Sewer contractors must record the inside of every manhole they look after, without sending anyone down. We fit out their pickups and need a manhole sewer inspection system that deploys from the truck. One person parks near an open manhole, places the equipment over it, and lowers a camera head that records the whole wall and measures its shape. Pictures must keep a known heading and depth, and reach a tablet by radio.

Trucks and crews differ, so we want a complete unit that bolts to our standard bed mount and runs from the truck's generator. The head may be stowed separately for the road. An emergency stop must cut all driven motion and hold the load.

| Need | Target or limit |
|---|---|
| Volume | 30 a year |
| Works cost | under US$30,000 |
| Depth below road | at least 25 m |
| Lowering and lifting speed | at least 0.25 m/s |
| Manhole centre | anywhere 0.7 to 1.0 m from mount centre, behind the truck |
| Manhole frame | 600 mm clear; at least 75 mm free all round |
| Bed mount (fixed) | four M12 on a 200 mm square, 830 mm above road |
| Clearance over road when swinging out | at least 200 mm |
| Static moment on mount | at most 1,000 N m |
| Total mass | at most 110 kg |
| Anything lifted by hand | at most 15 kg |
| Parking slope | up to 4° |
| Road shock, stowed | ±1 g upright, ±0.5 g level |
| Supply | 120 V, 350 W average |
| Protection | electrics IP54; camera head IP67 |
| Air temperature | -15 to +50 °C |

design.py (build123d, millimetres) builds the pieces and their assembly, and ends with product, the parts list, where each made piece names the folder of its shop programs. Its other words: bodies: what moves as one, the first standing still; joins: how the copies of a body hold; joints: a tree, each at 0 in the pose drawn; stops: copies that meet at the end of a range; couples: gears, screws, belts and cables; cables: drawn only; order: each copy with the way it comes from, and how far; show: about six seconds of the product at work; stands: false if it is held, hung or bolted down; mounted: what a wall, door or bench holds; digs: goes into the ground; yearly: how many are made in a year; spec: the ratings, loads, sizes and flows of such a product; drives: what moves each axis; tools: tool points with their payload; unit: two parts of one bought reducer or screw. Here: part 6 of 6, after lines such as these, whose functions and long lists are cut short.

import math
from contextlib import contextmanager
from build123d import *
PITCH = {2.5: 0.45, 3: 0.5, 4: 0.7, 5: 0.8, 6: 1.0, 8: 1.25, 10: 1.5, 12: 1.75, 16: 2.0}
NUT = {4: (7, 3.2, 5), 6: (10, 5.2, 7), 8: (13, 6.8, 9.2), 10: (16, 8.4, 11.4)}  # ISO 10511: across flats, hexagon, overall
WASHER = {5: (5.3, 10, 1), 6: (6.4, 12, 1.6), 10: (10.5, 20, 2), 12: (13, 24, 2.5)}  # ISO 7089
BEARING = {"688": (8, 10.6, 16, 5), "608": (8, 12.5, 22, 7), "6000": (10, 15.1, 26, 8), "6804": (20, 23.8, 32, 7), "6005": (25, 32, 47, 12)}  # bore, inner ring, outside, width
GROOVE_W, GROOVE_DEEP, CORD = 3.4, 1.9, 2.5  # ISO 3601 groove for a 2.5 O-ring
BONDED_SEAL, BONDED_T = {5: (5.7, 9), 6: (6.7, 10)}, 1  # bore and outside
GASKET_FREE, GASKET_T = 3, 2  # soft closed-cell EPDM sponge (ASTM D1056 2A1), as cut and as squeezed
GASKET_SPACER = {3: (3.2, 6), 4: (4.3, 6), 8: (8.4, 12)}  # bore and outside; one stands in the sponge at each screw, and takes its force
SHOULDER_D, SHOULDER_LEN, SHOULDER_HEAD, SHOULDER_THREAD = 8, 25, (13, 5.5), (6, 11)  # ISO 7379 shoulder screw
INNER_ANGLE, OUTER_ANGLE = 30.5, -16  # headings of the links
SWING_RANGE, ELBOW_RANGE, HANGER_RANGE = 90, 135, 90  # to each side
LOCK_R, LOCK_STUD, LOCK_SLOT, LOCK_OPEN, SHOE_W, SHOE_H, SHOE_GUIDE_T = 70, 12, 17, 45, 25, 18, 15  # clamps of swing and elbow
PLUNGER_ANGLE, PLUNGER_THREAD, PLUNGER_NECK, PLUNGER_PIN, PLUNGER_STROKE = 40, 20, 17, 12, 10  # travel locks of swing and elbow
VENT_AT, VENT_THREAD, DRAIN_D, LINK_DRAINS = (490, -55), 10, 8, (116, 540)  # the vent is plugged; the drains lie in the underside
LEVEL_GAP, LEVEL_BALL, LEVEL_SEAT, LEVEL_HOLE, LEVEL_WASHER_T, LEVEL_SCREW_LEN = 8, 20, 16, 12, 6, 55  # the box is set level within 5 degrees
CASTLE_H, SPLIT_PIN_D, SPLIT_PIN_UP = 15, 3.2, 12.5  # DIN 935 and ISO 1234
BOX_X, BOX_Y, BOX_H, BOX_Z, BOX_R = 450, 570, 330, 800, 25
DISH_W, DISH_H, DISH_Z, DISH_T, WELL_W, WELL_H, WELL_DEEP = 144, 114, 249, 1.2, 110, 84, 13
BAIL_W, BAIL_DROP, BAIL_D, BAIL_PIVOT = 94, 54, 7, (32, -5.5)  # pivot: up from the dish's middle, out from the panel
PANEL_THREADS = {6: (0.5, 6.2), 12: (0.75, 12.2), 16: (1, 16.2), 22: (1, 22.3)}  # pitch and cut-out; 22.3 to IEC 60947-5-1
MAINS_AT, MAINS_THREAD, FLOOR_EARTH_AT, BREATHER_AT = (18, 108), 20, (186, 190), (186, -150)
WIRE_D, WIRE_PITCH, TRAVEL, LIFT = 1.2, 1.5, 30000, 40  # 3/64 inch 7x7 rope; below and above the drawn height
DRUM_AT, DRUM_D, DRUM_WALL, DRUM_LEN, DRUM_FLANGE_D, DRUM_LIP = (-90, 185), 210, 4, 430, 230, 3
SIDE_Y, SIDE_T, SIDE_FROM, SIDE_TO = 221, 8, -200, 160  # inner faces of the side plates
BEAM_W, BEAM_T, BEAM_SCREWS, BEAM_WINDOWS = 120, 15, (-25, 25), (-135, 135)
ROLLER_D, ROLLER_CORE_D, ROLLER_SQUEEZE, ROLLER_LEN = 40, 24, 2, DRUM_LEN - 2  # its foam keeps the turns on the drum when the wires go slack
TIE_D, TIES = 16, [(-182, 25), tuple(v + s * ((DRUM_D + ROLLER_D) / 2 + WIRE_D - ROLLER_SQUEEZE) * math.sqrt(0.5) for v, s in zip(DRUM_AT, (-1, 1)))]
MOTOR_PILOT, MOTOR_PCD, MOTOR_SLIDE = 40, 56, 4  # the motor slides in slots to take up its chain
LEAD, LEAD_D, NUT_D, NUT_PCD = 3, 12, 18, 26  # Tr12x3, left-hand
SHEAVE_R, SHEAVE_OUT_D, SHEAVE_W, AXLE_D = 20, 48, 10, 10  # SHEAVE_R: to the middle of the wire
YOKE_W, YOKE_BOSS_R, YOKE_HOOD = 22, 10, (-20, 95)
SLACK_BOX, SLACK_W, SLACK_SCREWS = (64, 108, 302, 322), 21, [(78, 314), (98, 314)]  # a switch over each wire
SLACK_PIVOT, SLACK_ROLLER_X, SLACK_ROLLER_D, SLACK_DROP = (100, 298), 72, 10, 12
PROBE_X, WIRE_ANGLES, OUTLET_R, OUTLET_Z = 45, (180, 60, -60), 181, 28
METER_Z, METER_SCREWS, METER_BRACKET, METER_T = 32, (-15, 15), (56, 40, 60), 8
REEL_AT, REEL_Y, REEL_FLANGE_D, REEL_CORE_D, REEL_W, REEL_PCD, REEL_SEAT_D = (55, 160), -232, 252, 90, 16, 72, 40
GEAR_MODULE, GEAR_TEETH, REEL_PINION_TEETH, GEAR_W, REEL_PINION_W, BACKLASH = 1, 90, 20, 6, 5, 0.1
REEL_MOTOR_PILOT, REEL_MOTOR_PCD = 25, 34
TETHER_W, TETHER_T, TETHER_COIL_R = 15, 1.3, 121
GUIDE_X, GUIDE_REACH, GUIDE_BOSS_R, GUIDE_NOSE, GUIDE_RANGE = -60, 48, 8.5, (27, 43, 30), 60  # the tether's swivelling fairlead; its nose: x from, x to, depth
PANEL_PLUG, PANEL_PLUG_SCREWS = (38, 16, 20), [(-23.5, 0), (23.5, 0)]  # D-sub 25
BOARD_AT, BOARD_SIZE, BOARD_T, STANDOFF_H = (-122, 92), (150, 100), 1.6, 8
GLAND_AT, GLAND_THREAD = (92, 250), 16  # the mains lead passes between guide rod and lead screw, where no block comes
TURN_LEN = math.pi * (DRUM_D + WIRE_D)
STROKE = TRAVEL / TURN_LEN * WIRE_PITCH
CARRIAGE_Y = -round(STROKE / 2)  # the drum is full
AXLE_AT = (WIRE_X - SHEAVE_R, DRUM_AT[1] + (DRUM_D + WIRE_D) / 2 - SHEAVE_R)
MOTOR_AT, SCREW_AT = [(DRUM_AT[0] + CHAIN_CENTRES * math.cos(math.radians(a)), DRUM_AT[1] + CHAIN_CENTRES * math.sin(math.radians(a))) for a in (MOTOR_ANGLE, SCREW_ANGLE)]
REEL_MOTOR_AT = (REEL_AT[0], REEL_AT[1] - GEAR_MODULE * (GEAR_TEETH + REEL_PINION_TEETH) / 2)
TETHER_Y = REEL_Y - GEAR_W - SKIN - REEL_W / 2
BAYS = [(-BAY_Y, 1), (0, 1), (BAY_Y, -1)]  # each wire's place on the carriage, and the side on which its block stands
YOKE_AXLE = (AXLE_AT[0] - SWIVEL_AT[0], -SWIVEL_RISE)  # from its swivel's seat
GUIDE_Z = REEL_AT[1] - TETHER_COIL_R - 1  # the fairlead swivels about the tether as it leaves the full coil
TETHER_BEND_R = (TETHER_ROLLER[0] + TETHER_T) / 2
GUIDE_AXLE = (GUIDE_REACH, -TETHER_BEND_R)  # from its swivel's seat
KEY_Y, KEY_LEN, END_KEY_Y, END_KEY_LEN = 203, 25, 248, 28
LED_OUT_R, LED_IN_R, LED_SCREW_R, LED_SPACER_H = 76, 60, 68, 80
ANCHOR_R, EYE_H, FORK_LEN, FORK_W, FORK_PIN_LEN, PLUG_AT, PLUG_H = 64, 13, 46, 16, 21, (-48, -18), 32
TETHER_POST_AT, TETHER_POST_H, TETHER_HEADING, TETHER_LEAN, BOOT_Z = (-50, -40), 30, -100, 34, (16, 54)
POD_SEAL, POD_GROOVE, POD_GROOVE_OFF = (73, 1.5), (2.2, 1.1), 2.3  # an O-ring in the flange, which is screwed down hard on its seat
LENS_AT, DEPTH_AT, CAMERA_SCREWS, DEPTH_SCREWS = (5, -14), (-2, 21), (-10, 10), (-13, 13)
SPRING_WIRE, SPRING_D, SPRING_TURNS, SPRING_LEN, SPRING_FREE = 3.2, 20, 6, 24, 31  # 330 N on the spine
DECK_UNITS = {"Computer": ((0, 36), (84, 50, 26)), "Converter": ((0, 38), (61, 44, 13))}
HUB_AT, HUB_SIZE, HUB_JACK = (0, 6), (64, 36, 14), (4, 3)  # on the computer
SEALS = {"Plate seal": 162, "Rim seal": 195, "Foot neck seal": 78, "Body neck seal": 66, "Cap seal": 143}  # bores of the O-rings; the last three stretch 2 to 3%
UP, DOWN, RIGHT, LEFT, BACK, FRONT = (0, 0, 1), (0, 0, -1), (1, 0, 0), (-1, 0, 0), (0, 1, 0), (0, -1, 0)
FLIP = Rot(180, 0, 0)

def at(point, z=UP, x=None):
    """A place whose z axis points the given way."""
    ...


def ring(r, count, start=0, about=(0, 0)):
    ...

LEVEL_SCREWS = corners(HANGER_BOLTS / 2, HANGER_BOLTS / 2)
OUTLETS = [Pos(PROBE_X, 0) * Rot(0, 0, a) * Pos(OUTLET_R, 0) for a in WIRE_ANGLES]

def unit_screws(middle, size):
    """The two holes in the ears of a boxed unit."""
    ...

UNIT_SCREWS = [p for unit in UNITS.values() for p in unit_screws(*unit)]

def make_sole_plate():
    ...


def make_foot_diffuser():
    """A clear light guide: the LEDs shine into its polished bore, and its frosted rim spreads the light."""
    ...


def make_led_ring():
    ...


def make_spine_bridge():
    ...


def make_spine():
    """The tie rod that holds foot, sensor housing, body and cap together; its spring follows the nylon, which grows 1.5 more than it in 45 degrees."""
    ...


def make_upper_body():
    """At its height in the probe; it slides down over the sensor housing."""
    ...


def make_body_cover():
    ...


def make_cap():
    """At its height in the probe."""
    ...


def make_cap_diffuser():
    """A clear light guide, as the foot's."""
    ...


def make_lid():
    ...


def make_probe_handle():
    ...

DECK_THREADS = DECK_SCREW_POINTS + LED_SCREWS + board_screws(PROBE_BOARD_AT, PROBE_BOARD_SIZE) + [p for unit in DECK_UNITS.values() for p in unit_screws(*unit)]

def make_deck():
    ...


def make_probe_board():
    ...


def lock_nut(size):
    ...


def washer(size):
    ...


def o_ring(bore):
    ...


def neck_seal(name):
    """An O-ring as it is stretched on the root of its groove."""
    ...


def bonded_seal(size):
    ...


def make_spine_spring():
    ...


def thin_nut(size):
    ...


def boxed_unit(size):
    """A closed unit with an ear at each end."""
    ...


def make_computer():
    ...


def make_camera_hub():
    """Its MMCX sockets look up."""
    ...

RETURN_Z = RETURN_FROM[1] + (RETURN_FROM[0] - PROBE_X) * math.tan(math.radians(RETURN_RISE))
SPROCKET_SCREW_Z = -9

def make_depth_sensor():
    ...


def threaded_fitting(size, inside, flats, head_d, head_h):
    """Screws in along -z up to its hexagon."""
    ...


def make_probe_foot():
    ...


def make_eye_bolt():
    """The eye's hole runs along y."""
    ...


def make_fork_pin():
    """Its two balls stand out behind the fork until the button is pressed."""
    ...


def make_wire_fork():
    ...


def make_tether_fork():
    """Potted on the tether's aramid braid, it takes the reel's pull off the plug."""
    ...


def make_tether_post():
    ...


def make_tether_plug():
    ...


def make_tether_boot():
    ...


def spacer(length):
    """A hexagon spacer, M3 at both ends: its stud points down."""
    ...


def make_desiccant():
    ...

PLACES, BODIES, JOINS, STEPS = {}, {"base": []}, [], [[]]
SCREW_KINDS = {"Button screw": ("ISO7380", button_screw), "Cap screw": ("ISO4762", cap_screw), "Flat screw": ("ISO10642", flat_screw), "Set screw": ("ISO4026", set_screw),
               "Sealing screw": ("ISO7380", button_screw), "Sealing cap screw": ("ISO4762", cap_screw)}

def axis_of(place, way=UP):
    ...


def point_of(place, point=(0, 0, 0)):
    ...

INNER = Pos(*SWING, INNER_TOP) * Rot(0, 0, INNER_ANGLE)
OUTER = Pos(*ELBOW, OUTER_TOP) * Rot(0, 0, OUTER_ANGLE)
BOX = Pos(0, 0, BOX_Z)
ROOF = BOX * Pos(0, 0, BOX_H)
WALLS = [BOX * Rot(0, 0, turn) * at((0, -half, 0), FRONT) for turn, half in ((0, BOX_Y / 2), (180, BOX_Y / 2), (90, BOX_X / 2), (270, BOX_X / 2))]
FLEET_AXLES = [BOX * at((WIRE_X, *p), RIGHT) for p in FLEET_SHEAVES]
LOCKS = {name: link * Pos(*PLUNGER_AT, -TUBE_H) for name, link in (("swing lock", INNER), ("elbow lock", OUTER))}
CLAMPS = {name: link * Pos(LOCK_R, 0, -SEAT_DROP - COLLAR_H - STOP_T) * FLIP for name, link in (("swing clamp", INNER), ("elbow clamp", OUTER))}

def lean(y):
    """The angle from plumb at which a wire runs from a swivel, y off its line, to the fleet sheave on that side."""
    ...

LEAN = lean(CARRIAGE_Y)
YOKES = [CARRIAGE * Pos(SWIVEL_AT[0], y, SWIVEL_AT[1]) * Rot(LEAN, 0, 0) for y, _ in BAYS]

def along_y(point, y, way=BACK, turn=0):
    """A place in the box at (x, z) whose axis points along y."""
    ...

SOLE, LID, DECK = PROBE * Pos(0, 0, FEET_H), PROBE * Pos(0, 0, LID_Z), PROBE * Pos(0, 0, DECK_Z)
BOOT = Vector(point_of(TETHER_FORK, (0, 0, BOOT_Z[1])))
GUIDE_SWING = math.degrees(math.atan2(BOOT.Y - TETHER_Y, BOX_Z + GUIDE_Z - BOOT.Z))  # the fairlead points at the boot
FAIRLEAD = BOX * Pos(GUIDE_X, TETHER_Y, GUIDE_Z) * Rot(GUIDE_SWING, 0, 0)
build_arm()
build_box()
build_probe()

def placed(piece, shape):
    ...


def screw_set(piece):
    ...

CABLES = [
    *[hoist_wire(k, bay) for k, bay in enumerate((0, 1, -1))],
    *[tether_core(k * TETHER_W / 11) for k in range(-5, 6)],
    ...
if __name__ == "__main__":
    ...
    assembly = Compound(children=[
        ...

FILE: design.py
        *placed("Depth sensor", make_depth_sensor()),  # Depth sensor
        *screw_set("Button screw M2.5x6"),  # Button screw M2.5x6
        *screw_set("Button screw M3x10"),  # Button screw M3x10
        *placed("Spine", make_spine()),  # Spine
        *placed("Spine bridge", make_spine_bridge()),  # Spine bridge
        *placed("Upper body", make_upper_body()),  # Upper body
        *placed("Cap seal", neck_seal("Cap seal")),  # Cap seal
        *placed("Membrane vent", threaded_fitting(12, 12, 17, 16, 8)),  # Membrane vent
        *placed("Vent nut", thin_nut(12)),  # Vent nut
        *placed("Body cover", make_body_cover()),  # Body cover
        *placed("Cap", make_cap()),  # Cap
        *placed("Deck", make_deck()),  # Deck
        *placed("Computer", make_computer()),  # Computer
        *placed("Converter", boxed_unit(DECK_UNITS["Converter"][1])),  # Converter
        *placed("Camera hub", make_camera_hub()),  # Camera hub
        *placed("Board spacer", spacer(STANDOFF_H)),  # Board spacer
        *placed("Probe board", make_probe_board()),  # Probe board
        *placed("Ring spacer", spacer(LED_SPACER_H)),  # Ring spacer
        *placed("Desiccant", make_desiccant()),  # Desiccant
        *screw_set("Sealing cap screw M3x16"),  # Sealing cap screw M3x16
        *placed("Spine spring", make_spine_spring()),  # Spine spring
        *placed("Washer M10", washer(10)),  # Washer M10
        *placed("LED ring", make_led_ring()),  # LED ring
        *placed("Plate seal", o_ring(SEALS["Plate seal"])),  # Plate seal
        *placed("Foot diffuser", make_foot_diffuser()),  # Foot diffuser
        *placed("Sole plate", make_sole_plate()),  # Sole plate
        *screw_set("Sealing screw M3x10"),  # Sealing screw M3x10
        *placed("Rangefinder", threaded_fitting(12, 30, 17, 14, 10)),  # Rangefinder
        *placed("Bonded seal M5", bonded_seal(5)),  # Bonded seal M5
        *placed("Probe foot", make_probe_foot()),  # Probe foot
        *screw_set("Button screw M5x30"),  # Button screw M5x30
        *placed("Rim seal", o_ring(SEALS["Rim seal"])),  # Rim seal
        *placed("Cap diffuser", make_cap_diffuser()),  # Cap diffuser
        *placed("Lid", make_lid()),  # Lid
        *placed("Probe handle", make_probe_handle()),  # Probe handle
        *placed("Tether socket", threaded_fitting(12, 16, 17, 12, 14)),  # Tether socket
        *placed("Tether post", make_tether_post()),  # Tether post
        *placed("Bonded seal M6", bonded_seal(6)),  # Bonded seal M6
        *placed("Eye bolt", make_eye_bolt()),  # Eye bolt
        *placed("Lock nut M6", lock_nut(6)),  # Lock nut M6
        *screw_set("Button screw M4x35"),  # Button screw M4x35
        *placed("Wire fork", make_wire_fork()),  # Wire fork
        *placed("Tether plug", make_tether_plug()),  # Tether plug
        *placed("Tether fork", make_tether_fork()),  # Tether fork
        *placed("Fork pin", make_fork_pin()),  # Fork pin
        *placed("Tether boot", make_tether_boot()),  # Tether boot
    ])

# ================================================================ product
STEEL, STAINLESS, ALLOY, SHEET = "mild steel S235", "stainless steel 304", "aluminium 6061-T6", "aluminium 5052-H32"
BLACK_PAINT, BLACK_ANODISED, BLACK_NYLON = "#1c1c1e paint", "#1a1a1c anodised", "#1e1e20 plastic"
MADE = [  # material, finish, pieces
    (STEEL, BLACK_PAINT, ["Base plate", "Gusset", "Dock frame", "Shoe guide", "Inner link", "Outer link", "Elbow socket", "Clamp plate"]),
    (STAINLESS, "stainless steel", ["Post", "Spindle", "Knuckle", "Knuckle tab", "Pivot cap", "Hanger pin", "Hanger plate", "Hanger stop", "Hanger washer", "Guard", "Probe handle",
                                    "Swing stop", "Elbow stop", "Dock saddle", "Drum shaft", "Guide rod", "Swivel shim", "Sheave sleeve", "Sheave washer", "Shaft washer", "Drum spacer", "Sprocket hub"]),
    ("phosphor bronze", "bronze", ["Pivot bush", "Hanger bush", "Clamp shoe"]),
    ("phenolic laminate", "#3a2a1e plastic", ["Friction washer", "Hanger friction washer"]),
    (ALLOY, BLACK_ANODISED, ["Hanger block", "Leg", "Foot", "Cap", "Sensor pod"]),
    ("aluminium 6063-T6", "aluminium", ["Corner post", "End rail", "Side rail", "Meter bracket"]),
    (SHEET, "aluminium", ["Floor", "Roof", "End panel", "Front panel", "Back panel", "End hatch", "Tether hatch", "Drain hatch", "Bulkhead", "Reel flange", "Hub cover", "Sensor plate"]),
    (SHEET, "#e6e8ea paint", ["Control plate"]),
    (ALLOY, "aluminium", ["Drive plate", "Reel plate", "Top beam", "Tie rod", "Carriage bar", "Guide bracket", "Reel spacer", "Yoke shim", "Sheave shim", "Bearing housing", "Drum end", "Drum tube", "Sheave",
                          "Outlet block", "Fleet bracket", "Reel housing", "Reel hub", "Sole plate", "Lid", "Deck", "Spine", "Spine bridge"]),
    ("acetal (POM)", "#e8e4da plastic", ["Carriage block", "Tether roller"]),
    ("aluminium 7075-T6", "aluminium", ["Reel gear"]),
    ("stainless steel 420", "stainless steel", ["Reel pinion"]),  # hardened
    ("PA12", BLACK_NYLON, ["Wire wiper", "Rear wiper", "Level yoke", "Tether guide", "Sensor housing", "Upper body", "Body cover", "Far slot cover", "Near slot cover", "Meter guard"]),
    ("acrylic", "#f6f8ff plastic", ["Foot diffuser", "Cap diffuser"]),
    ("foam", "black rubber", ["End gasket", "Side gasket", "Roof gasket", "Control gasket"]),  # closed-cell EPDM
    ("rubber EPDM", "black rubber", ["Tether wiper"]),
    ("FR4", "green plastic", ["Control board", "Probe board"]),
    ("FR4", "white plastic", ["LED ring"])]


def thread(male, size, start, end, pitch=None):
    return {"male": male, "d": size, "pitch": pitch or PITCH[size], "from": list(start), "to": list(end)}


def tapped_in(points, size, depth):
    return [thread(False, size, (x, y, 0), (x, y, depth)) for x, y in points]


def stud(size, length, pitch=None):
    return [thread(True, size, (0, 0, 0), (0, 0, -length), pitch)]


def panel_thread(size):
    return stud(size, 12, PANEL_THREADS[size][0])


WINCH_UNIT = "brushless gear motor 24 V 150 W, 18 N m at 60 rpm through its planetary gearbox, with stainless keyed shaft, enclosed spring-applied brake and encoder, IP65"
REEL_UNIT = "brushless gear motor 24 V 40 W 4000 rpm with Hall encoder and enclosed spring-applied brake of 0.5 N m, planetary 12:1, stainless shaft, IP65"
LEAD_UNIT, ROLLER_UNIT = "lead screw Tr12x3 left-hand with flange nut, ends machined to k6", "idler roller 40 x 428 for a 16 shaft, acetal with a cover of closed-cell EPDM foam"
SLIP_UNIT, HANDLE_UNIT = "capsule slip ring, gigabit Ethernet and 2 x 5 A, IP65", "recessed spring-return case handle 144 x 114, stainless"
STOP_UNIT, TETHER_END = "emergency stop button 22 mm, 2 NC, twist to release, IP65", "tether termination with fork, moulded boot and pigtail, 800 N"
PLUNGER_UNIT = "index plunger M20x1.5 with rest position, hardened pin 12, stroke 10, stainless"
SLACK_UNIT = "sealed limit switch with sprung roller lever, 1 N, 24 V, IP67"
BLACK, GREY = "black plastic", "#8a8d90 paint"

def screw_order(name):
    """The lock is a dry nylon patch, which leaves acrylic whole; the cross bolt has its lock nut."""
    kind, _, size = name.rpartition(" M")
    return f"{SCREW_KINDS[kind][0]} M{size}" + (" with O-ring under the head" if "Sealing" in kind else "") + ("" if size == "10x65" else " with nylon patch thread lock")


FASTENERS = {  # all of A2 stainless; button heads and sealing screws are blackened
    "Base bolt": "ISO4017 M12x45", "Cap dowel": "ISO2338 6x20", "Outlet pin": "ISO2338 10x36", "Yoke pin": f"ISO2338 {AXLE_D}x{YOKE_W}", "Levelling ball": f"BALL {LEVEL_BALL}",
    "Board standoff": "STANDOFF M3x8", "Clinch nut M3": "CLINCH M3", "Clinch nut M4": "CLINCH M4",
    **{f"Washer M{size}": f"ISO7089 M{size}" for size in WASHER}, **{f"Lock nut M{size}": f"ISO10511 M{size}" for size in NUT},
    **{f"Gasket spacer M{size}": f"round spacer {outside} x {bore} x {GASKET_T}" for size, (bore, outside) in GASKET_SPACER.items()},
    **{name: screw_order(name) for name in PLACES if name.rpartition(" M")[0] in SCREW_KINDS}}
BOUGHT = {  # what is ordered, finish, grams, threads
    "Insert M3": ("INSERT M3x4",), "Mains gland": (f"GLAND M{GLAND_THREAD}", BLACK),
    **{name: (f"ORING {bore}x{CORD}",) for name, bore in SEALS.items()},
    "Disc spring": ("disc spring DIN 2093 23 x 10.2 x 1.25, stainless", "stainless steel", 3),
    "Hanger spring": ("disc spring DIN 2093 50 x 25.4 x 1.25, stainless", "stainless steel", 14),
    "Stop pin": ("shoulder screw ISO 7379 16 x 25, M12, stainless, with thread lock", "stainless steel", 90, stud(12, 18)),
    "Shoulder screw": (f"shoulder screw ISO 7379 {SHOULDER_D} x {SHOULDER_LEN}, M6, stainless, with nylon patch thread lock", "stainless steel", 17, stud(*SHOULDER_THREAD)),
    "Link plug": ("screw plug DIN 906 M10x1, stainless, with sealant", "#3c3d40 stainless steel", 3.5, stud(VENT_THREAD, 8, 1)),
    "Clamp lever": ("adjustable clamp lever 108 mm with stainless stud M12 x 25", BLACK_PAINT, 260, stud(LOCK_STUD, 25)),
    "Index plunger": (PLUNGER_UNIT, "stainless steel", 95, stud(PLUNGER_THREAD, PLUNGER_NECK, 1.5)), "Plunger pin": (PLUNGER_UNIT, "stainless steel", 60),
    "Grease nipple": ("grease nipple DIN 71412 A M6, stainless", "stainless steel", 3, stud(6, 5.5)),
    "Levelling screw": (f"knurled screw M8 x {LEVEL_SCREW_LEN}, head 30, stainless", "stainless steel", 75, stud(8, LEVEL_SCREW_LEN)),
    "Spherical washer": ("spherical washer with its dished seat, DIN 6319 C and G, for M8, stainless", "stainless steel", 15),
    "Bubble level": ("circular spirit level 30 mm, self-adhesive", "#b8d860 plastic", 8),
    "Castle nut": ("castle nut DIN 935 M12, stainless", "stainless steel", 19, [thread(False, 12, (0, 0, 0), (0, 0, CASTLE_H))]),
    "Split pin": ("split pin ISO 1234 3.2 x 22, stainless", "stainless steel", 1.3),
    "Sheave circlip": ("circlip DIN 472 26 x 1.2, stainless", "stainless steel", 1.6),
    "Spine spring": (f"compression spring {SPRING_WIRE} x {SPRING_D}, free length {SPRING_FREE}, ends ground, stainless", "stainless steel", 18),
    **{f"Bonded seal M{size}": (f"bonded sealing washer M{size}, stainless with NBR lip", "stainless steel", 0.3) for size in BONDED_SEAL},
    "Power inlet": ("mains inlet 120 V 15 A with ground-fault trip and two-pole circuit breaker switch 10 A, in a surface box, IP67", BLACK, 290),
    "Cable clip": ("P-clip 8 mm, stainless, cushioned", BLACK, 5),
    "Mains socket": ("mains panel connector 120 V 16 A with pins, earth first, and its O-ring, overmoulded on 0.4 m of H07RN-F 3G1, IP68 on both sides", BLACK, 70,
                     stud(MAINS_THREAD, 14, 1.5) + [thread(True, 22, (0, 0, 6), (0, 0, 16), 1)]),
    "Gland nut": ("gland lock nut M16x1.5", BLACK, 2, [thread(False, GLAND_THREAD, (0, 0, 0), (0, 0, 4), 1.5)]),
    "Mains plug": ("mains cable connector 120 V 16 A with shrouded sockets, angled, with cable clamp, IP67", BLACK, 45, [thread(False, 22, (0, 0, 8), (0, 0, 16), 1)]),
    "Socket nut": ("lock nut M20x1.5", BLACK, 3, [thread(False, MAINS_THREAD, (0, 0, 0), (0, 0, 4), 1.5)]),
    "Grommet": ("membrane grommet 20 mm, EPDM rubber", "black rubber", 2),
    "Drum key": ("parallel key DIN 6885 A 8x7x25, stainless", "stainless steel", 10), "Sprocket key": (f"parallel key DIN 6885 A 6x6x{END_KEY_LEN}, stainless", "stainless steel", 7.5),
    "Drum sprocket": ("plate wheel 06B-1, 30 teeth, bore 32, stainless 304", "stainless steel", 225), "Level wind pinion": ("plate wheel 06B-1, 15 teeth, bore 32, stainless 304", "stainless steel", 30),
    "Motor sprocket": ("sprocket 06B-1, 15 teeth, 25 long, bore 14 with keyway and set screw, stainless", "stainless steel", 170, [thread(False, 4, (17, 0, SPROCKET_SCREW_Z), (9.3, 0, SPROCKET_SCREW_Z))]),
    "Lead screw sprocket": ("sprocket 06B-1, 30 teeth, 28 long, bore 8 with set screw, stainless", "stainless steel", 470, [thread(False, 4, (20, 0, SPROCKET_SCREW_Z), (4, 0, SPROCKET_SCREW_Z))]),
    "Chain": ("roller chain 06B-1, 60 links with connecting link, stainless", "stainless steel", 235),
    "Winch gearhead": (WINCH_UNIT, "aluminium", 1250, tapped_in(ring(MOTOR_PCD / 2, 4, 45), 5, -12)), "Winch motor": (WINCH_UNIT, BLACK_PAINT, 1150),
    "Winch brake": (WINCH_UNIT, BLACK_PAINT, 380), "Winch encoder": (WINCH_UNIT, BLACK, 50), "Winch output": (WINCH_UNIT, "stainless steel", 75),
    "Reel gearhead": (REEL_UNIT, "aluminium", 260, tapped_in(ring(REEL_MOTOR_PCD / 2, 4, 45), 4, -12)), "Reel motor": (REEL_UNIT, BLACK_PAINT, 360),
    "Reel brake": (REEL_UNIT, BLACK_PAINT, 140), "Reel output": (REEL_UNIT, "stainless steel", 18),
    "Lead screw": (LEAD_UNIT, "stainless steel", 330), "Lead nut": (LEAD_UNIT, "bronze", 55),
    "Wire coil": ("wire rope 7x7, 1.2 mm, stainless 316, 33 m", "stainless steel", 200),
    "Tether coil": ("flat hybrid tether 15 x 1.3, polyurethane, aramid braid, Ethernet and 48 V, 31 m, with a moulded stop on its inner end", "#c9c9c4 plastic", 1050),
    "Circlip": ("circlip DIN 471 20 x 1.2, stainless", "stainless steel", 1.3),
    "Slip ring": (SLIP_UNIT, BLACK, 45), "Slip ring rotor": (SLIP_UNIT, BLACK, 10),
    "Payout encoder": ("magnetic encoder read head M8x1, incremental, 5 V, IP67", "stainless steel", 15, stud(8, METER_T, 1)),
    "Magnet ring": ("encoder magnet ring 44 x 28 x 2, 56 poles on its face, self-adhesive", BLACK, 7), "Roller core": (ROLLER_UNIT, "#e8e4da plastic", 145),
    "Slack switch": (SLACK_UNIT, BLACK, 40, [thread(False, 4, (x, y, -SLACK_W / 2), (x, y, SLACK_W / 2)) for x, y in SLACK_SCREWS]), "Slack lever": (SLACK_UNIT, "stainless steel", 6),
    "Limit sensor": ("flat inductive proximity sensor 24 V, range 4 mm, IP67", BLACK, 10),
    "Home sensor": ("photoelectric sensor M12x1 with background suppression, range 30 to 300 mm, 24 V, IP67", BLACK, 20, stud(12, 30, 1)),
    "Sensor nut": ("sensor nut M12x1", "brass", 3, [thread(False, 12, (0, 0, 0), (0, 0, 4), 1)]),
    "Shunt regulator": ("shunt regulator 27 V 50 W with its resistor", "aluminium", 75),
    "Winch supply": ("power supply 120 V to 24 V 500 W, 750 W peak, fused, potted", "aluminium", 1150), "Probe supply": ("power supply 120 V to 48 V 200 W, fused, potted", "aluminium", 560),
    "Mains terminals": ("covered terminal block 120 V 20 A, two poles and earth", GREY, 90), "Safety relay": ("safety relay 24 V, two channels, contacts 10 A", "yellow plastic", 190),
    "Contactor": ("safety contactor 40 A DC with mirror contact, coil 24 V 2 W", BLACK, 150),
    "Panel socket": ("D-sub 25 socket on a terminal module", BLACK, 25, [thread(False, 3, (x, y, 10), (x, y, 2)) for x, y in PANEL_PLUG_SCREWS]), "Panel plug": ("D-sub 25 plug with hood", GREY, 25),
    "Winch drive": ("brushless servo drive 24 V 10 A, 20 A peak, RS-485", BLACK_PAINT, 150), "Reel drive": ("brushless servo drive 24 V 3 A, RS-485", BLACK_PAINT, 130),
    "Network switch": ("gigabit Ethernet switch, 4 ports and serial server, 24 V 3 W", BLACK_PAINT, 110), "Access point": ("wireless access point 24 V 4 W with antenna lead", GREY, 45),
    "Earth lug": ("ring terminal M4", "brass", 1),
    "Handle dish": (HANDLE_UNIT, "stainless steel", 190), "Handle bail": (HANDLE_UNIT, "stainless steel", 85), "Handle grip": (HANDLE_UNIT, "black rubber", 8),
    **{f"Panel nut M{size}": (f"panel nut M{size}x{pitch}", "brass", size / 8, [thread(False, size, (0, 0, 0), (0, 0, 2.5), pitch)]) for size, (pitch, _) in PANEL_THREADS.items()},
    "Push button": ("sealed push button 12 mm, raised, IP67", BLACK, 7, panel_thread(12)), "Reset button": ("sealed push button 12 mm, flush, IP67", BLACK, 6, panel_thread(12)),
    "Lamp": ("panel lamp 6 mm, green LED, 5 V, IP67", "#35d07a plastic", 3, panel_thread(6)), "Fault lamp": ("panel lamp 6 mm, red LED, 5 V, IP67", "#3a2020 plastic", 3, panel_thread(6)),
    "Key switch": ("key switch 16 mm, IP65", "chrome", 25, panel_thread(16)),
    "Antenna socket": ("antenna panel mount 22 mm, IP65", BLACK, 25, panel_thread(22) + [thread(True, 6, (0, 0, 14), (0, 0, 19), 0.75)]),
    "Antenna": ("stub antenna 2.4 and 5 GHz with knuckle", BLACK, 10, [thread(False, 6, (0, 0, 14), (0, 0, 20), 0.75)]),
    "Emergency stop switch": (STOP_UNIT, "yellow plastic", 40, panel_thread(22)), "Emergency stop mushroom": (STOP_UNIT, "red plastic", 12),
    "Camera": ("global-shutter camera module with M12 lens of 130 degrees, GMSL2: power, trigger and pictures on one MMCX coax", BLACK, 16, tapped_in([(u, -u) for u in CAMERA_SCREWS], 2.5, 5)),
    "Depth sensor": ("infrared laser depth sensor module 2 W, GMSL2: power, trigger and data on one MMCX coax", BLACK, 14, tapped_in([(u, 0) for u in DEPTH_SCREWS], 2.5, 5)),
    "Camera window": ("coated glass window, cut to shape, 1.5 mm", "clear", 6), "Depth window": ("coated glass window, infrared pass, cut to shape, 1.5 mm", "clear", 4),
    "Rangefinder": ("laser range sensor M12 with its O-ring, 5 V, IP67", BLACK, 22, stud(12, 30, 1.5)), "Membrane vent": ("membrane vent M12x1.5 with its O-ring, IP68", BLACK, 3, stud(12, 12, 1.5)),
    "Vent nut": ("gland lock nut M12x1.5", BLACK, 1, [thread(False, 12, (0, 0, 0), (0, 0, 4), 1.5)]),
    "Tether socket": ("M12 hybrid panel socket with its O-ring, IP67", "stainless steel", 28, stud(12, 16, 1.5) + [thread(True, 12, (0, 0, 6), (0, 0, 14), 1)]),
    "Tether plug": ("M12 hybrid plug, moulded on its pigtail, IP67", BLACK, 18, [thread(False, 12, (0, 0, 8), (0, 0, 14), 1)]),
    "Tether fork": (TETHER_END, "stainless steel", 14), "Tether boot": (TETHER_END, "black rubber", 9),
    "Tether post": (f"hexagon spacer M6 x {TETHER_POST_H}, male-female, stainless", "stainless steel", 34, stud(6, 18) + [thread(False, 6, (0, 0, TETHER_POST_H), (0, 0, TETHER_POST_H - 20))]),
    "Computer": ("embedded computer 12 V 15 W with solid-state storage and inertial sensor", BLACK_PAINT, 190, [thread(False, 3, (x, y, 26), (x, y, 20)) for x, y in unit_screws(HUB_AT, HUB_SIZE)]),
    "Converter": ("DC converter 48 V to 12 V 100 W", "aluminium", 95),
    "Camera hub": ("GMSL2 camera hub, 12 MMCX ports with power over coax, two trigger inputs, 12 V 18 W with its sensors", BLACK_PAINT, 55),
    "Board spacer": ("hexagon spacer M3 x 8, male-female", "brass", 1.6, stud(3, 4) + [thread(False, 3, (0, 0, STANDOFF_H), (0, 0, STANDOFF_H - 6))]),
    "Ring spacer": (f"hexagon spacer M3 x {LED_SPACER_H}, male-female", "brass", 17, stud(3, 4) + [thread(False, 3, (0, 0, LED_SPACER_H), (0, 0, LED_SPACER_H - 6))]),
    "Desiccant": ("silica gel pack 5 g, self-adhesive", "white plastic", 6),
    "Probe foot": ("rubber buffer 16 x 14 on a steel plate with M5 stud", "black rubber", 6, stud(5, 6)),
    "Eye bolt": ("eye bolt M6, stainless 316", "stainless steel", 13, stud(6, 18)), "Wire fork": ("swaged fork terminal with locked length adjuster, stainless 316", "stainless steel", 16),
    "Fork pin": (f"self-locking ball lock pin 6 x {FORK_W} with push button and lanyard, stainless", "stainless steel", 7)}


def hinge(name, on, moves, place, **more):
    return {"name": name, "type": "hinge", "on": on, "moves": moves, "at": point_of(place), "axis": axis_of(place), **more}


def swivel(free, drawn):
    """The range of an arm joint, measured from the angle at which it stands."""
    return [-free - drawn, free - drawn]


ARM_RANGES = {"swing": swivel(SWING_RANGE, INNER_ANGLE), "elbow": swivel(ELBOW_RANGE, OUTER_ANGLE - INNER_ANGLE), "hanger": swivel(HANGER_RANGE, -OUTER_ANGLE)}
ARM_STOPS = {"swing": ["Clamp shoe-1", "Swing stop-1"], "elbow": ["Clamp shoe-2", "Elbow stop-1"], "hanger": ["Stop pin-1", "Hanger stop-1"]}
PAYOUT = TURN_LEN / 360  # mm of wire for each degree of the drum
OUTLET_AXLES = [BOX * outlet * at((0, 0, OUTLET_Z), BACK) for outlet in OUTLETS]
SHEAVE_JOINTS = ["payout meter"] + [f"{kind} sheave {k}" for kind in ("level", "outlet") for k in (1, 2, 3)]
YOKE_RATIO = (lean(CARRIAGE_Y + STROKE) - LEAN) / STROKE  # degrees for each mm of the level wind


def paid_out(drum):
    """How far the rollers, the tether reel, the fairlead and the sheaves turn with the drum."""
    length = drum * PAYOUT
    turn = lambda r: round(math.degrees(length / r))
    swing = math.degrees(math.atan2(BOOT.Y - TETHER_Y, BOX_Z + GUIDE_Z - BOOT.Z + length))
    return {"drum": drum, "pressure roller": -round(drum * DRUM_D / ROLLER_D), "reel": turn(TETHER_COIL_R), "tether roller": -turn(TETHER_BEND_R), "fairlead": round(swing - GUIDE_SWING),
            **dict.fromkeys(SHEAVE_JOINTS, turn(SHEAVE_R)), **{f"fleet sheave {k}": -turn(SHEAVE_R) for k in (1, 3, 5)}}


product = {
    "name": "Vehicle-mounted manhole scanner robot",
    "yearly": 30,
    "pieces": {**{name: {"folder": name.lower().replace(" ", "_"), "material": material, "finish": finish} for material, finish, names in MADE for name in names},
               **{name: {"bought": size, "material": STAINLESS, "finish": "#3c3d40 stainless steel" if name.startswith(("Button", "Sealing")) else "stainless steel"} for name, size in FASTENERS.items()},
               **{name: dict(zip(("bought", "finish", "grams", "threads"), row)) for name, row in BOUGHT.items()},
               **{f"Bearing {name} {side} ring": {"bought": f"BEARING {name}", "material": "stainless steel 420", "finish": "stainless steel"} for name in BEARING for side in ("inner", "outer")},
               "Pod seal": {"bought": "O-ring {} x {}, NBR 70, laid in its groove".format(*POD_SEAL), "material": "rubber", "finish": "black rubber", "grams": 0.5},
               "Saddle trim": {"bought": "U-section edge trim for 6 mm plate, EPDM rubber", "material": "rubber", "finish": "black rubber", "grams": 18},
               "Dock strap": {"bought": "lashing strap of polyester webbing 20 x 1.2, 0.8 m, with cam buckle, 1 kN", "material": "fabric", "finish": "black fabric", "grams": 20},
               "Top beam": {"folder": "top_beam", "material": ALLOY, "finish": "aluminium",
                            "threads": [thread(False, 8, (x, y, BEAM_T / 2), (x, y, -BEAM_T / 2)) for x, y in LEVEL_SCREWS]},
               "Bay seal": {"bought": "U-section edge seal for 2 mm sheet, closed-cell EPDM foam", "material": "foam", "finish": "black rubber", "grams": 25},
               "Roller cover": {"bought": ROLLER_UNIT, "material": "foam", "finish": "black rubber", "grams": 55},
               "Wiper plug": {"bought": "rope wiper bush 10 x 8 for 1.2 mm rope, polyurethane", "material": "TPU", "finish": "black rubber", "grams": 0.7}},
    "bodies": BODIES,
    "joins": JOINS,
    "joints": [
        hinge("swing", "base", "inner link", INNER, range=ARM_RANGES["swing"], after={"swing clamp": LOCK_OPEN}, holds_by=["Clamp shoe-1", "Swing stop-1"]),
        hinge("elbow", "inner link", "outer link", OUTER, range=ARM_RANGES["elbow"], after={"elbow clamp": LOCK_OPEN}, holds_by=["Clamp shoe-2", "Elbow stop-1"]),
        hinge("hanger", "outer link", "box", ROOF, range=ARM_RANGES["hanger"], holds_by=["Hanger friction washer-1", "Hanger block-1"]),
        # an eighth of a turn frees a clamp; its lever can be screwed right out
        *[{**hinge(name, link, name, CLAMPS[name], range=[0, LOCK_OPEN]), "type": "screw", "pitch": PITCH[LOCK_STUD]} for name, link in zip(CLAMPS, ("inner link", "outer link"))],
        # for travel the probe goes into its dock; then the links are folded to their left stops, and both plungers are let drop
        *[{**hinge(f"{name} lock", link, f"{name} lock", LOCKS[f"{name} lock"] * FLIP, range=[0, PLUNGER_STROKE], after={f"{name} clamp": LOCK_OPEN, name: ARM_RANGES[name][1]},
                   holds_by=[f"Index plunger-{k}", f"Plunger pin-{k}"]), "type": "slide"} for k, name, link in ((1, "swing", "inner link"), (2, "elbow", "outer link"))],
        # the range with the probe on; without it the key switch lets the winch inch on, until the forks stand in the wipers and the boot in the fairlead
        hinge("drum", "box", "drum", along_y(DRUM_AT, 0), range=[round(-LIFT / PAYOUT), round(TRAVEL / PAYOUT)]),
        hinge("motor", "box", "motor shaft", along_y(MOTOR_AT, SIDE_Y)),
        hinge("lead screw", "box", "lead screw", along_y(SCREW_AT, 0)),
        {"name": "level wind", "type": "slide", "on": "box", "moves": "carriage", "at": point_of(along_y(SCREW_AT, CARRIAGE_Y)), "axis": list(BACK), "range": [-1, math.ceil(STROKE)]},
        {"name": "drop", "type": "cord", "on": "box", "moves": "probe", "at": point_of(BOX, (PROBE_X, 0, RETURN_Z)), "axis": list(DOWN), "range": [-LIFT, TRAVEL]},
        hinge("reel", "box", "reel", along_y(REEL_AT, REEL_Y)),
        hinge("reel motor", "box", "reel pinion", along_y(REEL_MOTOR_AT, REEL_Y)),
        hinge("payout meter", "box", "measuring sheave", along_y((AXLE_AT[0], METER_Z), 0)),
        hinge("fairlead", "box", "fairlead", FAIRLEAD * at((0, 0, 0), RIGHT), range=[-GUIDE_SWING, GUIDE_RANGE - GUIDE_SWING], holds_by="load"),
        hinge("tether roller", "fairlead", "tether roller", FAIRLEAD * at((GUIDE_AXLE[0], 0, GUIDE_AXLE[1]), BACK)),
        *[hinge(f"level yoke {k}", "carriage", f"level yoke {k}", yoke * at((0, 0, 0), RIGHT)) for k, yoke in enumerate(YOKES, 1)],
        *[hinge(f"level sheave {k}", f"level yoke {k}", f"level sheave {k}", yoke * at((YOKE_AXLE[0], 0, YOKE_AXLE[1]), BACK)) for k, yoke in enumerate(YOKES, 1)],
        *[hinge(f"outlet sheave {k}", "box", f"outlet sheave {k}", axle) for k, axle in enumerate(OUTLET_AXLES, 1)],
        *[hinge(f"fleet sheave {k}", "box", f"fleet sheave {k}", axle) for k, axle in enumerate(FLEET_AXLES, 1)],
        hinge("pressure roller", "box", "pressure roller", along_y(TIES[1], 0)),
        *[hinge(f"slack lever {k}", "carriage", f"slack lever {k}", along_y(SLACK_PIVOT, CARRIAGE_Y + y, FRONT), range=[0, SLACK_DROP], holds_by="load") for k, (y, _) in enumerate(BAYS, 1)],
        *[hinge(f"wiper {k}", "box", f"wiper {k}", axle, slack=True) for k, axle in enumerate(OUTLET_AXLES, 1)],
        # a spring inside the bought handle folds it back
        *[hinge(f"handle {k}", "box", f"handle {k}", wall * at((0, DISH_Z + BAIL_PIVOT[0], BAIL_PIVOT[1]), LEFT), range=[0, 90], holds_by="hand") for k, wall in enumerate(WALLS[:2], 1)]],
    "stops": [{"joint": name, "at": end, "between": ARM_STOPS[name]} for name, ends in ARM_RANGES.items() for end in ends]
             + [{"joint": f"handle {k}", "at": 90, "between": [f"Handle bail-{k}", f"Handle dish-{k}"]} for k in (1, 2)],
    "couples": [
        {"follows": "motor", "drive": "drum", "between": ["Motor sprocket-1", "Drum sprocket-1"], "belt": "Chain-1"},
        {"follows": "lead screw", "drive": "drum", "between": ["Lead screw sprocket-1", "Level wind pinion-1"], "belt": "Chain-2"},
        {"follows": "level wind", "drive": "lead screw", "ratio": LEAD / 360, "between": ["Lead nut-1", "Lead screw-1"], "unit": True, "left": True},
        *[{"follows": f"level yoke {k}", "drive": "level wind", "ratio": YOKE_RATIO, "cable": True} for k in (1, 2, 3)],  # each is drawn round by its wire
        {"follows": "drop", "drive": "drum", "ratio": PAYOUT, "drum": "Drum tube-1"},  # in the top half metre the splayed wires lift up to a fifth faster
        {"follows": "reel motor", "drive": "reel", "ratio": -GEAR_TEETH / REEL_PINION_TEETH, "between": ["Reel pinion-1", "Reel gear-1"]}],
    "drives": [{"joint": "drum", "by": ["Winch gearhead-1", "Winch output-1"], "rated": 28, "peak": 56, "speed": 180, "brake": True},
               {"joint": "reel", "by": ["Reel gearhead-1", "Reel output-1"], "rated": 4.1, "peak": 8, "speed": 440, "brake": True}],
    "tools": [{"on": "Sole plate-1", "at": point_of(SOLE, (0, -60, 0)), "payload_kg": 0}],  # the probe is the whole load
    "cables": CABLES,
    "order": STEPS[0],
    "show": [{"move": dict.fromkeys(CLAMPS, LOCK_OPEN), "seconds": 0.3},
             {"move": {"swing": 45, "elbow": -70, "hanger": 25}, "seconds": 1.1}, {"move": {"swing": -50, "elbow": 75, "hanger": -25}, "seconds": 1.3},
             {"move": {"swing": 0, "elbow": 0, "hanger": 0}, "seconds": 0.9}, {"move": dict.fromkeys(CLAMPS, 0), "seconds": 0.3}, {"light": True, "seconds": 0.3},
             {"move": paid_out(360), "seconds": 2.2, "steady": True}, {"move": paid_out(0), "seconds": 2.2, "steady": True}],
    "stands": False,  # bolted through the truck's bed; z = 0 lies at the probe's feet, which hang 230 above the road
    "mounted": ["Base plate-1"] + [f"{piece}-{k}" for piece in ("Base bolt", "Washer M12") for k in range(1, 5)],
    "digs": BODIES["probe"],
    "spec": {"grams": 80000,
             "volts": 120, "watts": 350, "ip": 54,  # the box's electrics; the probe is IP67
             "use": "vehicle, outdoor, wet", "mates": [["Base plate-1", "holes 200"]]}}
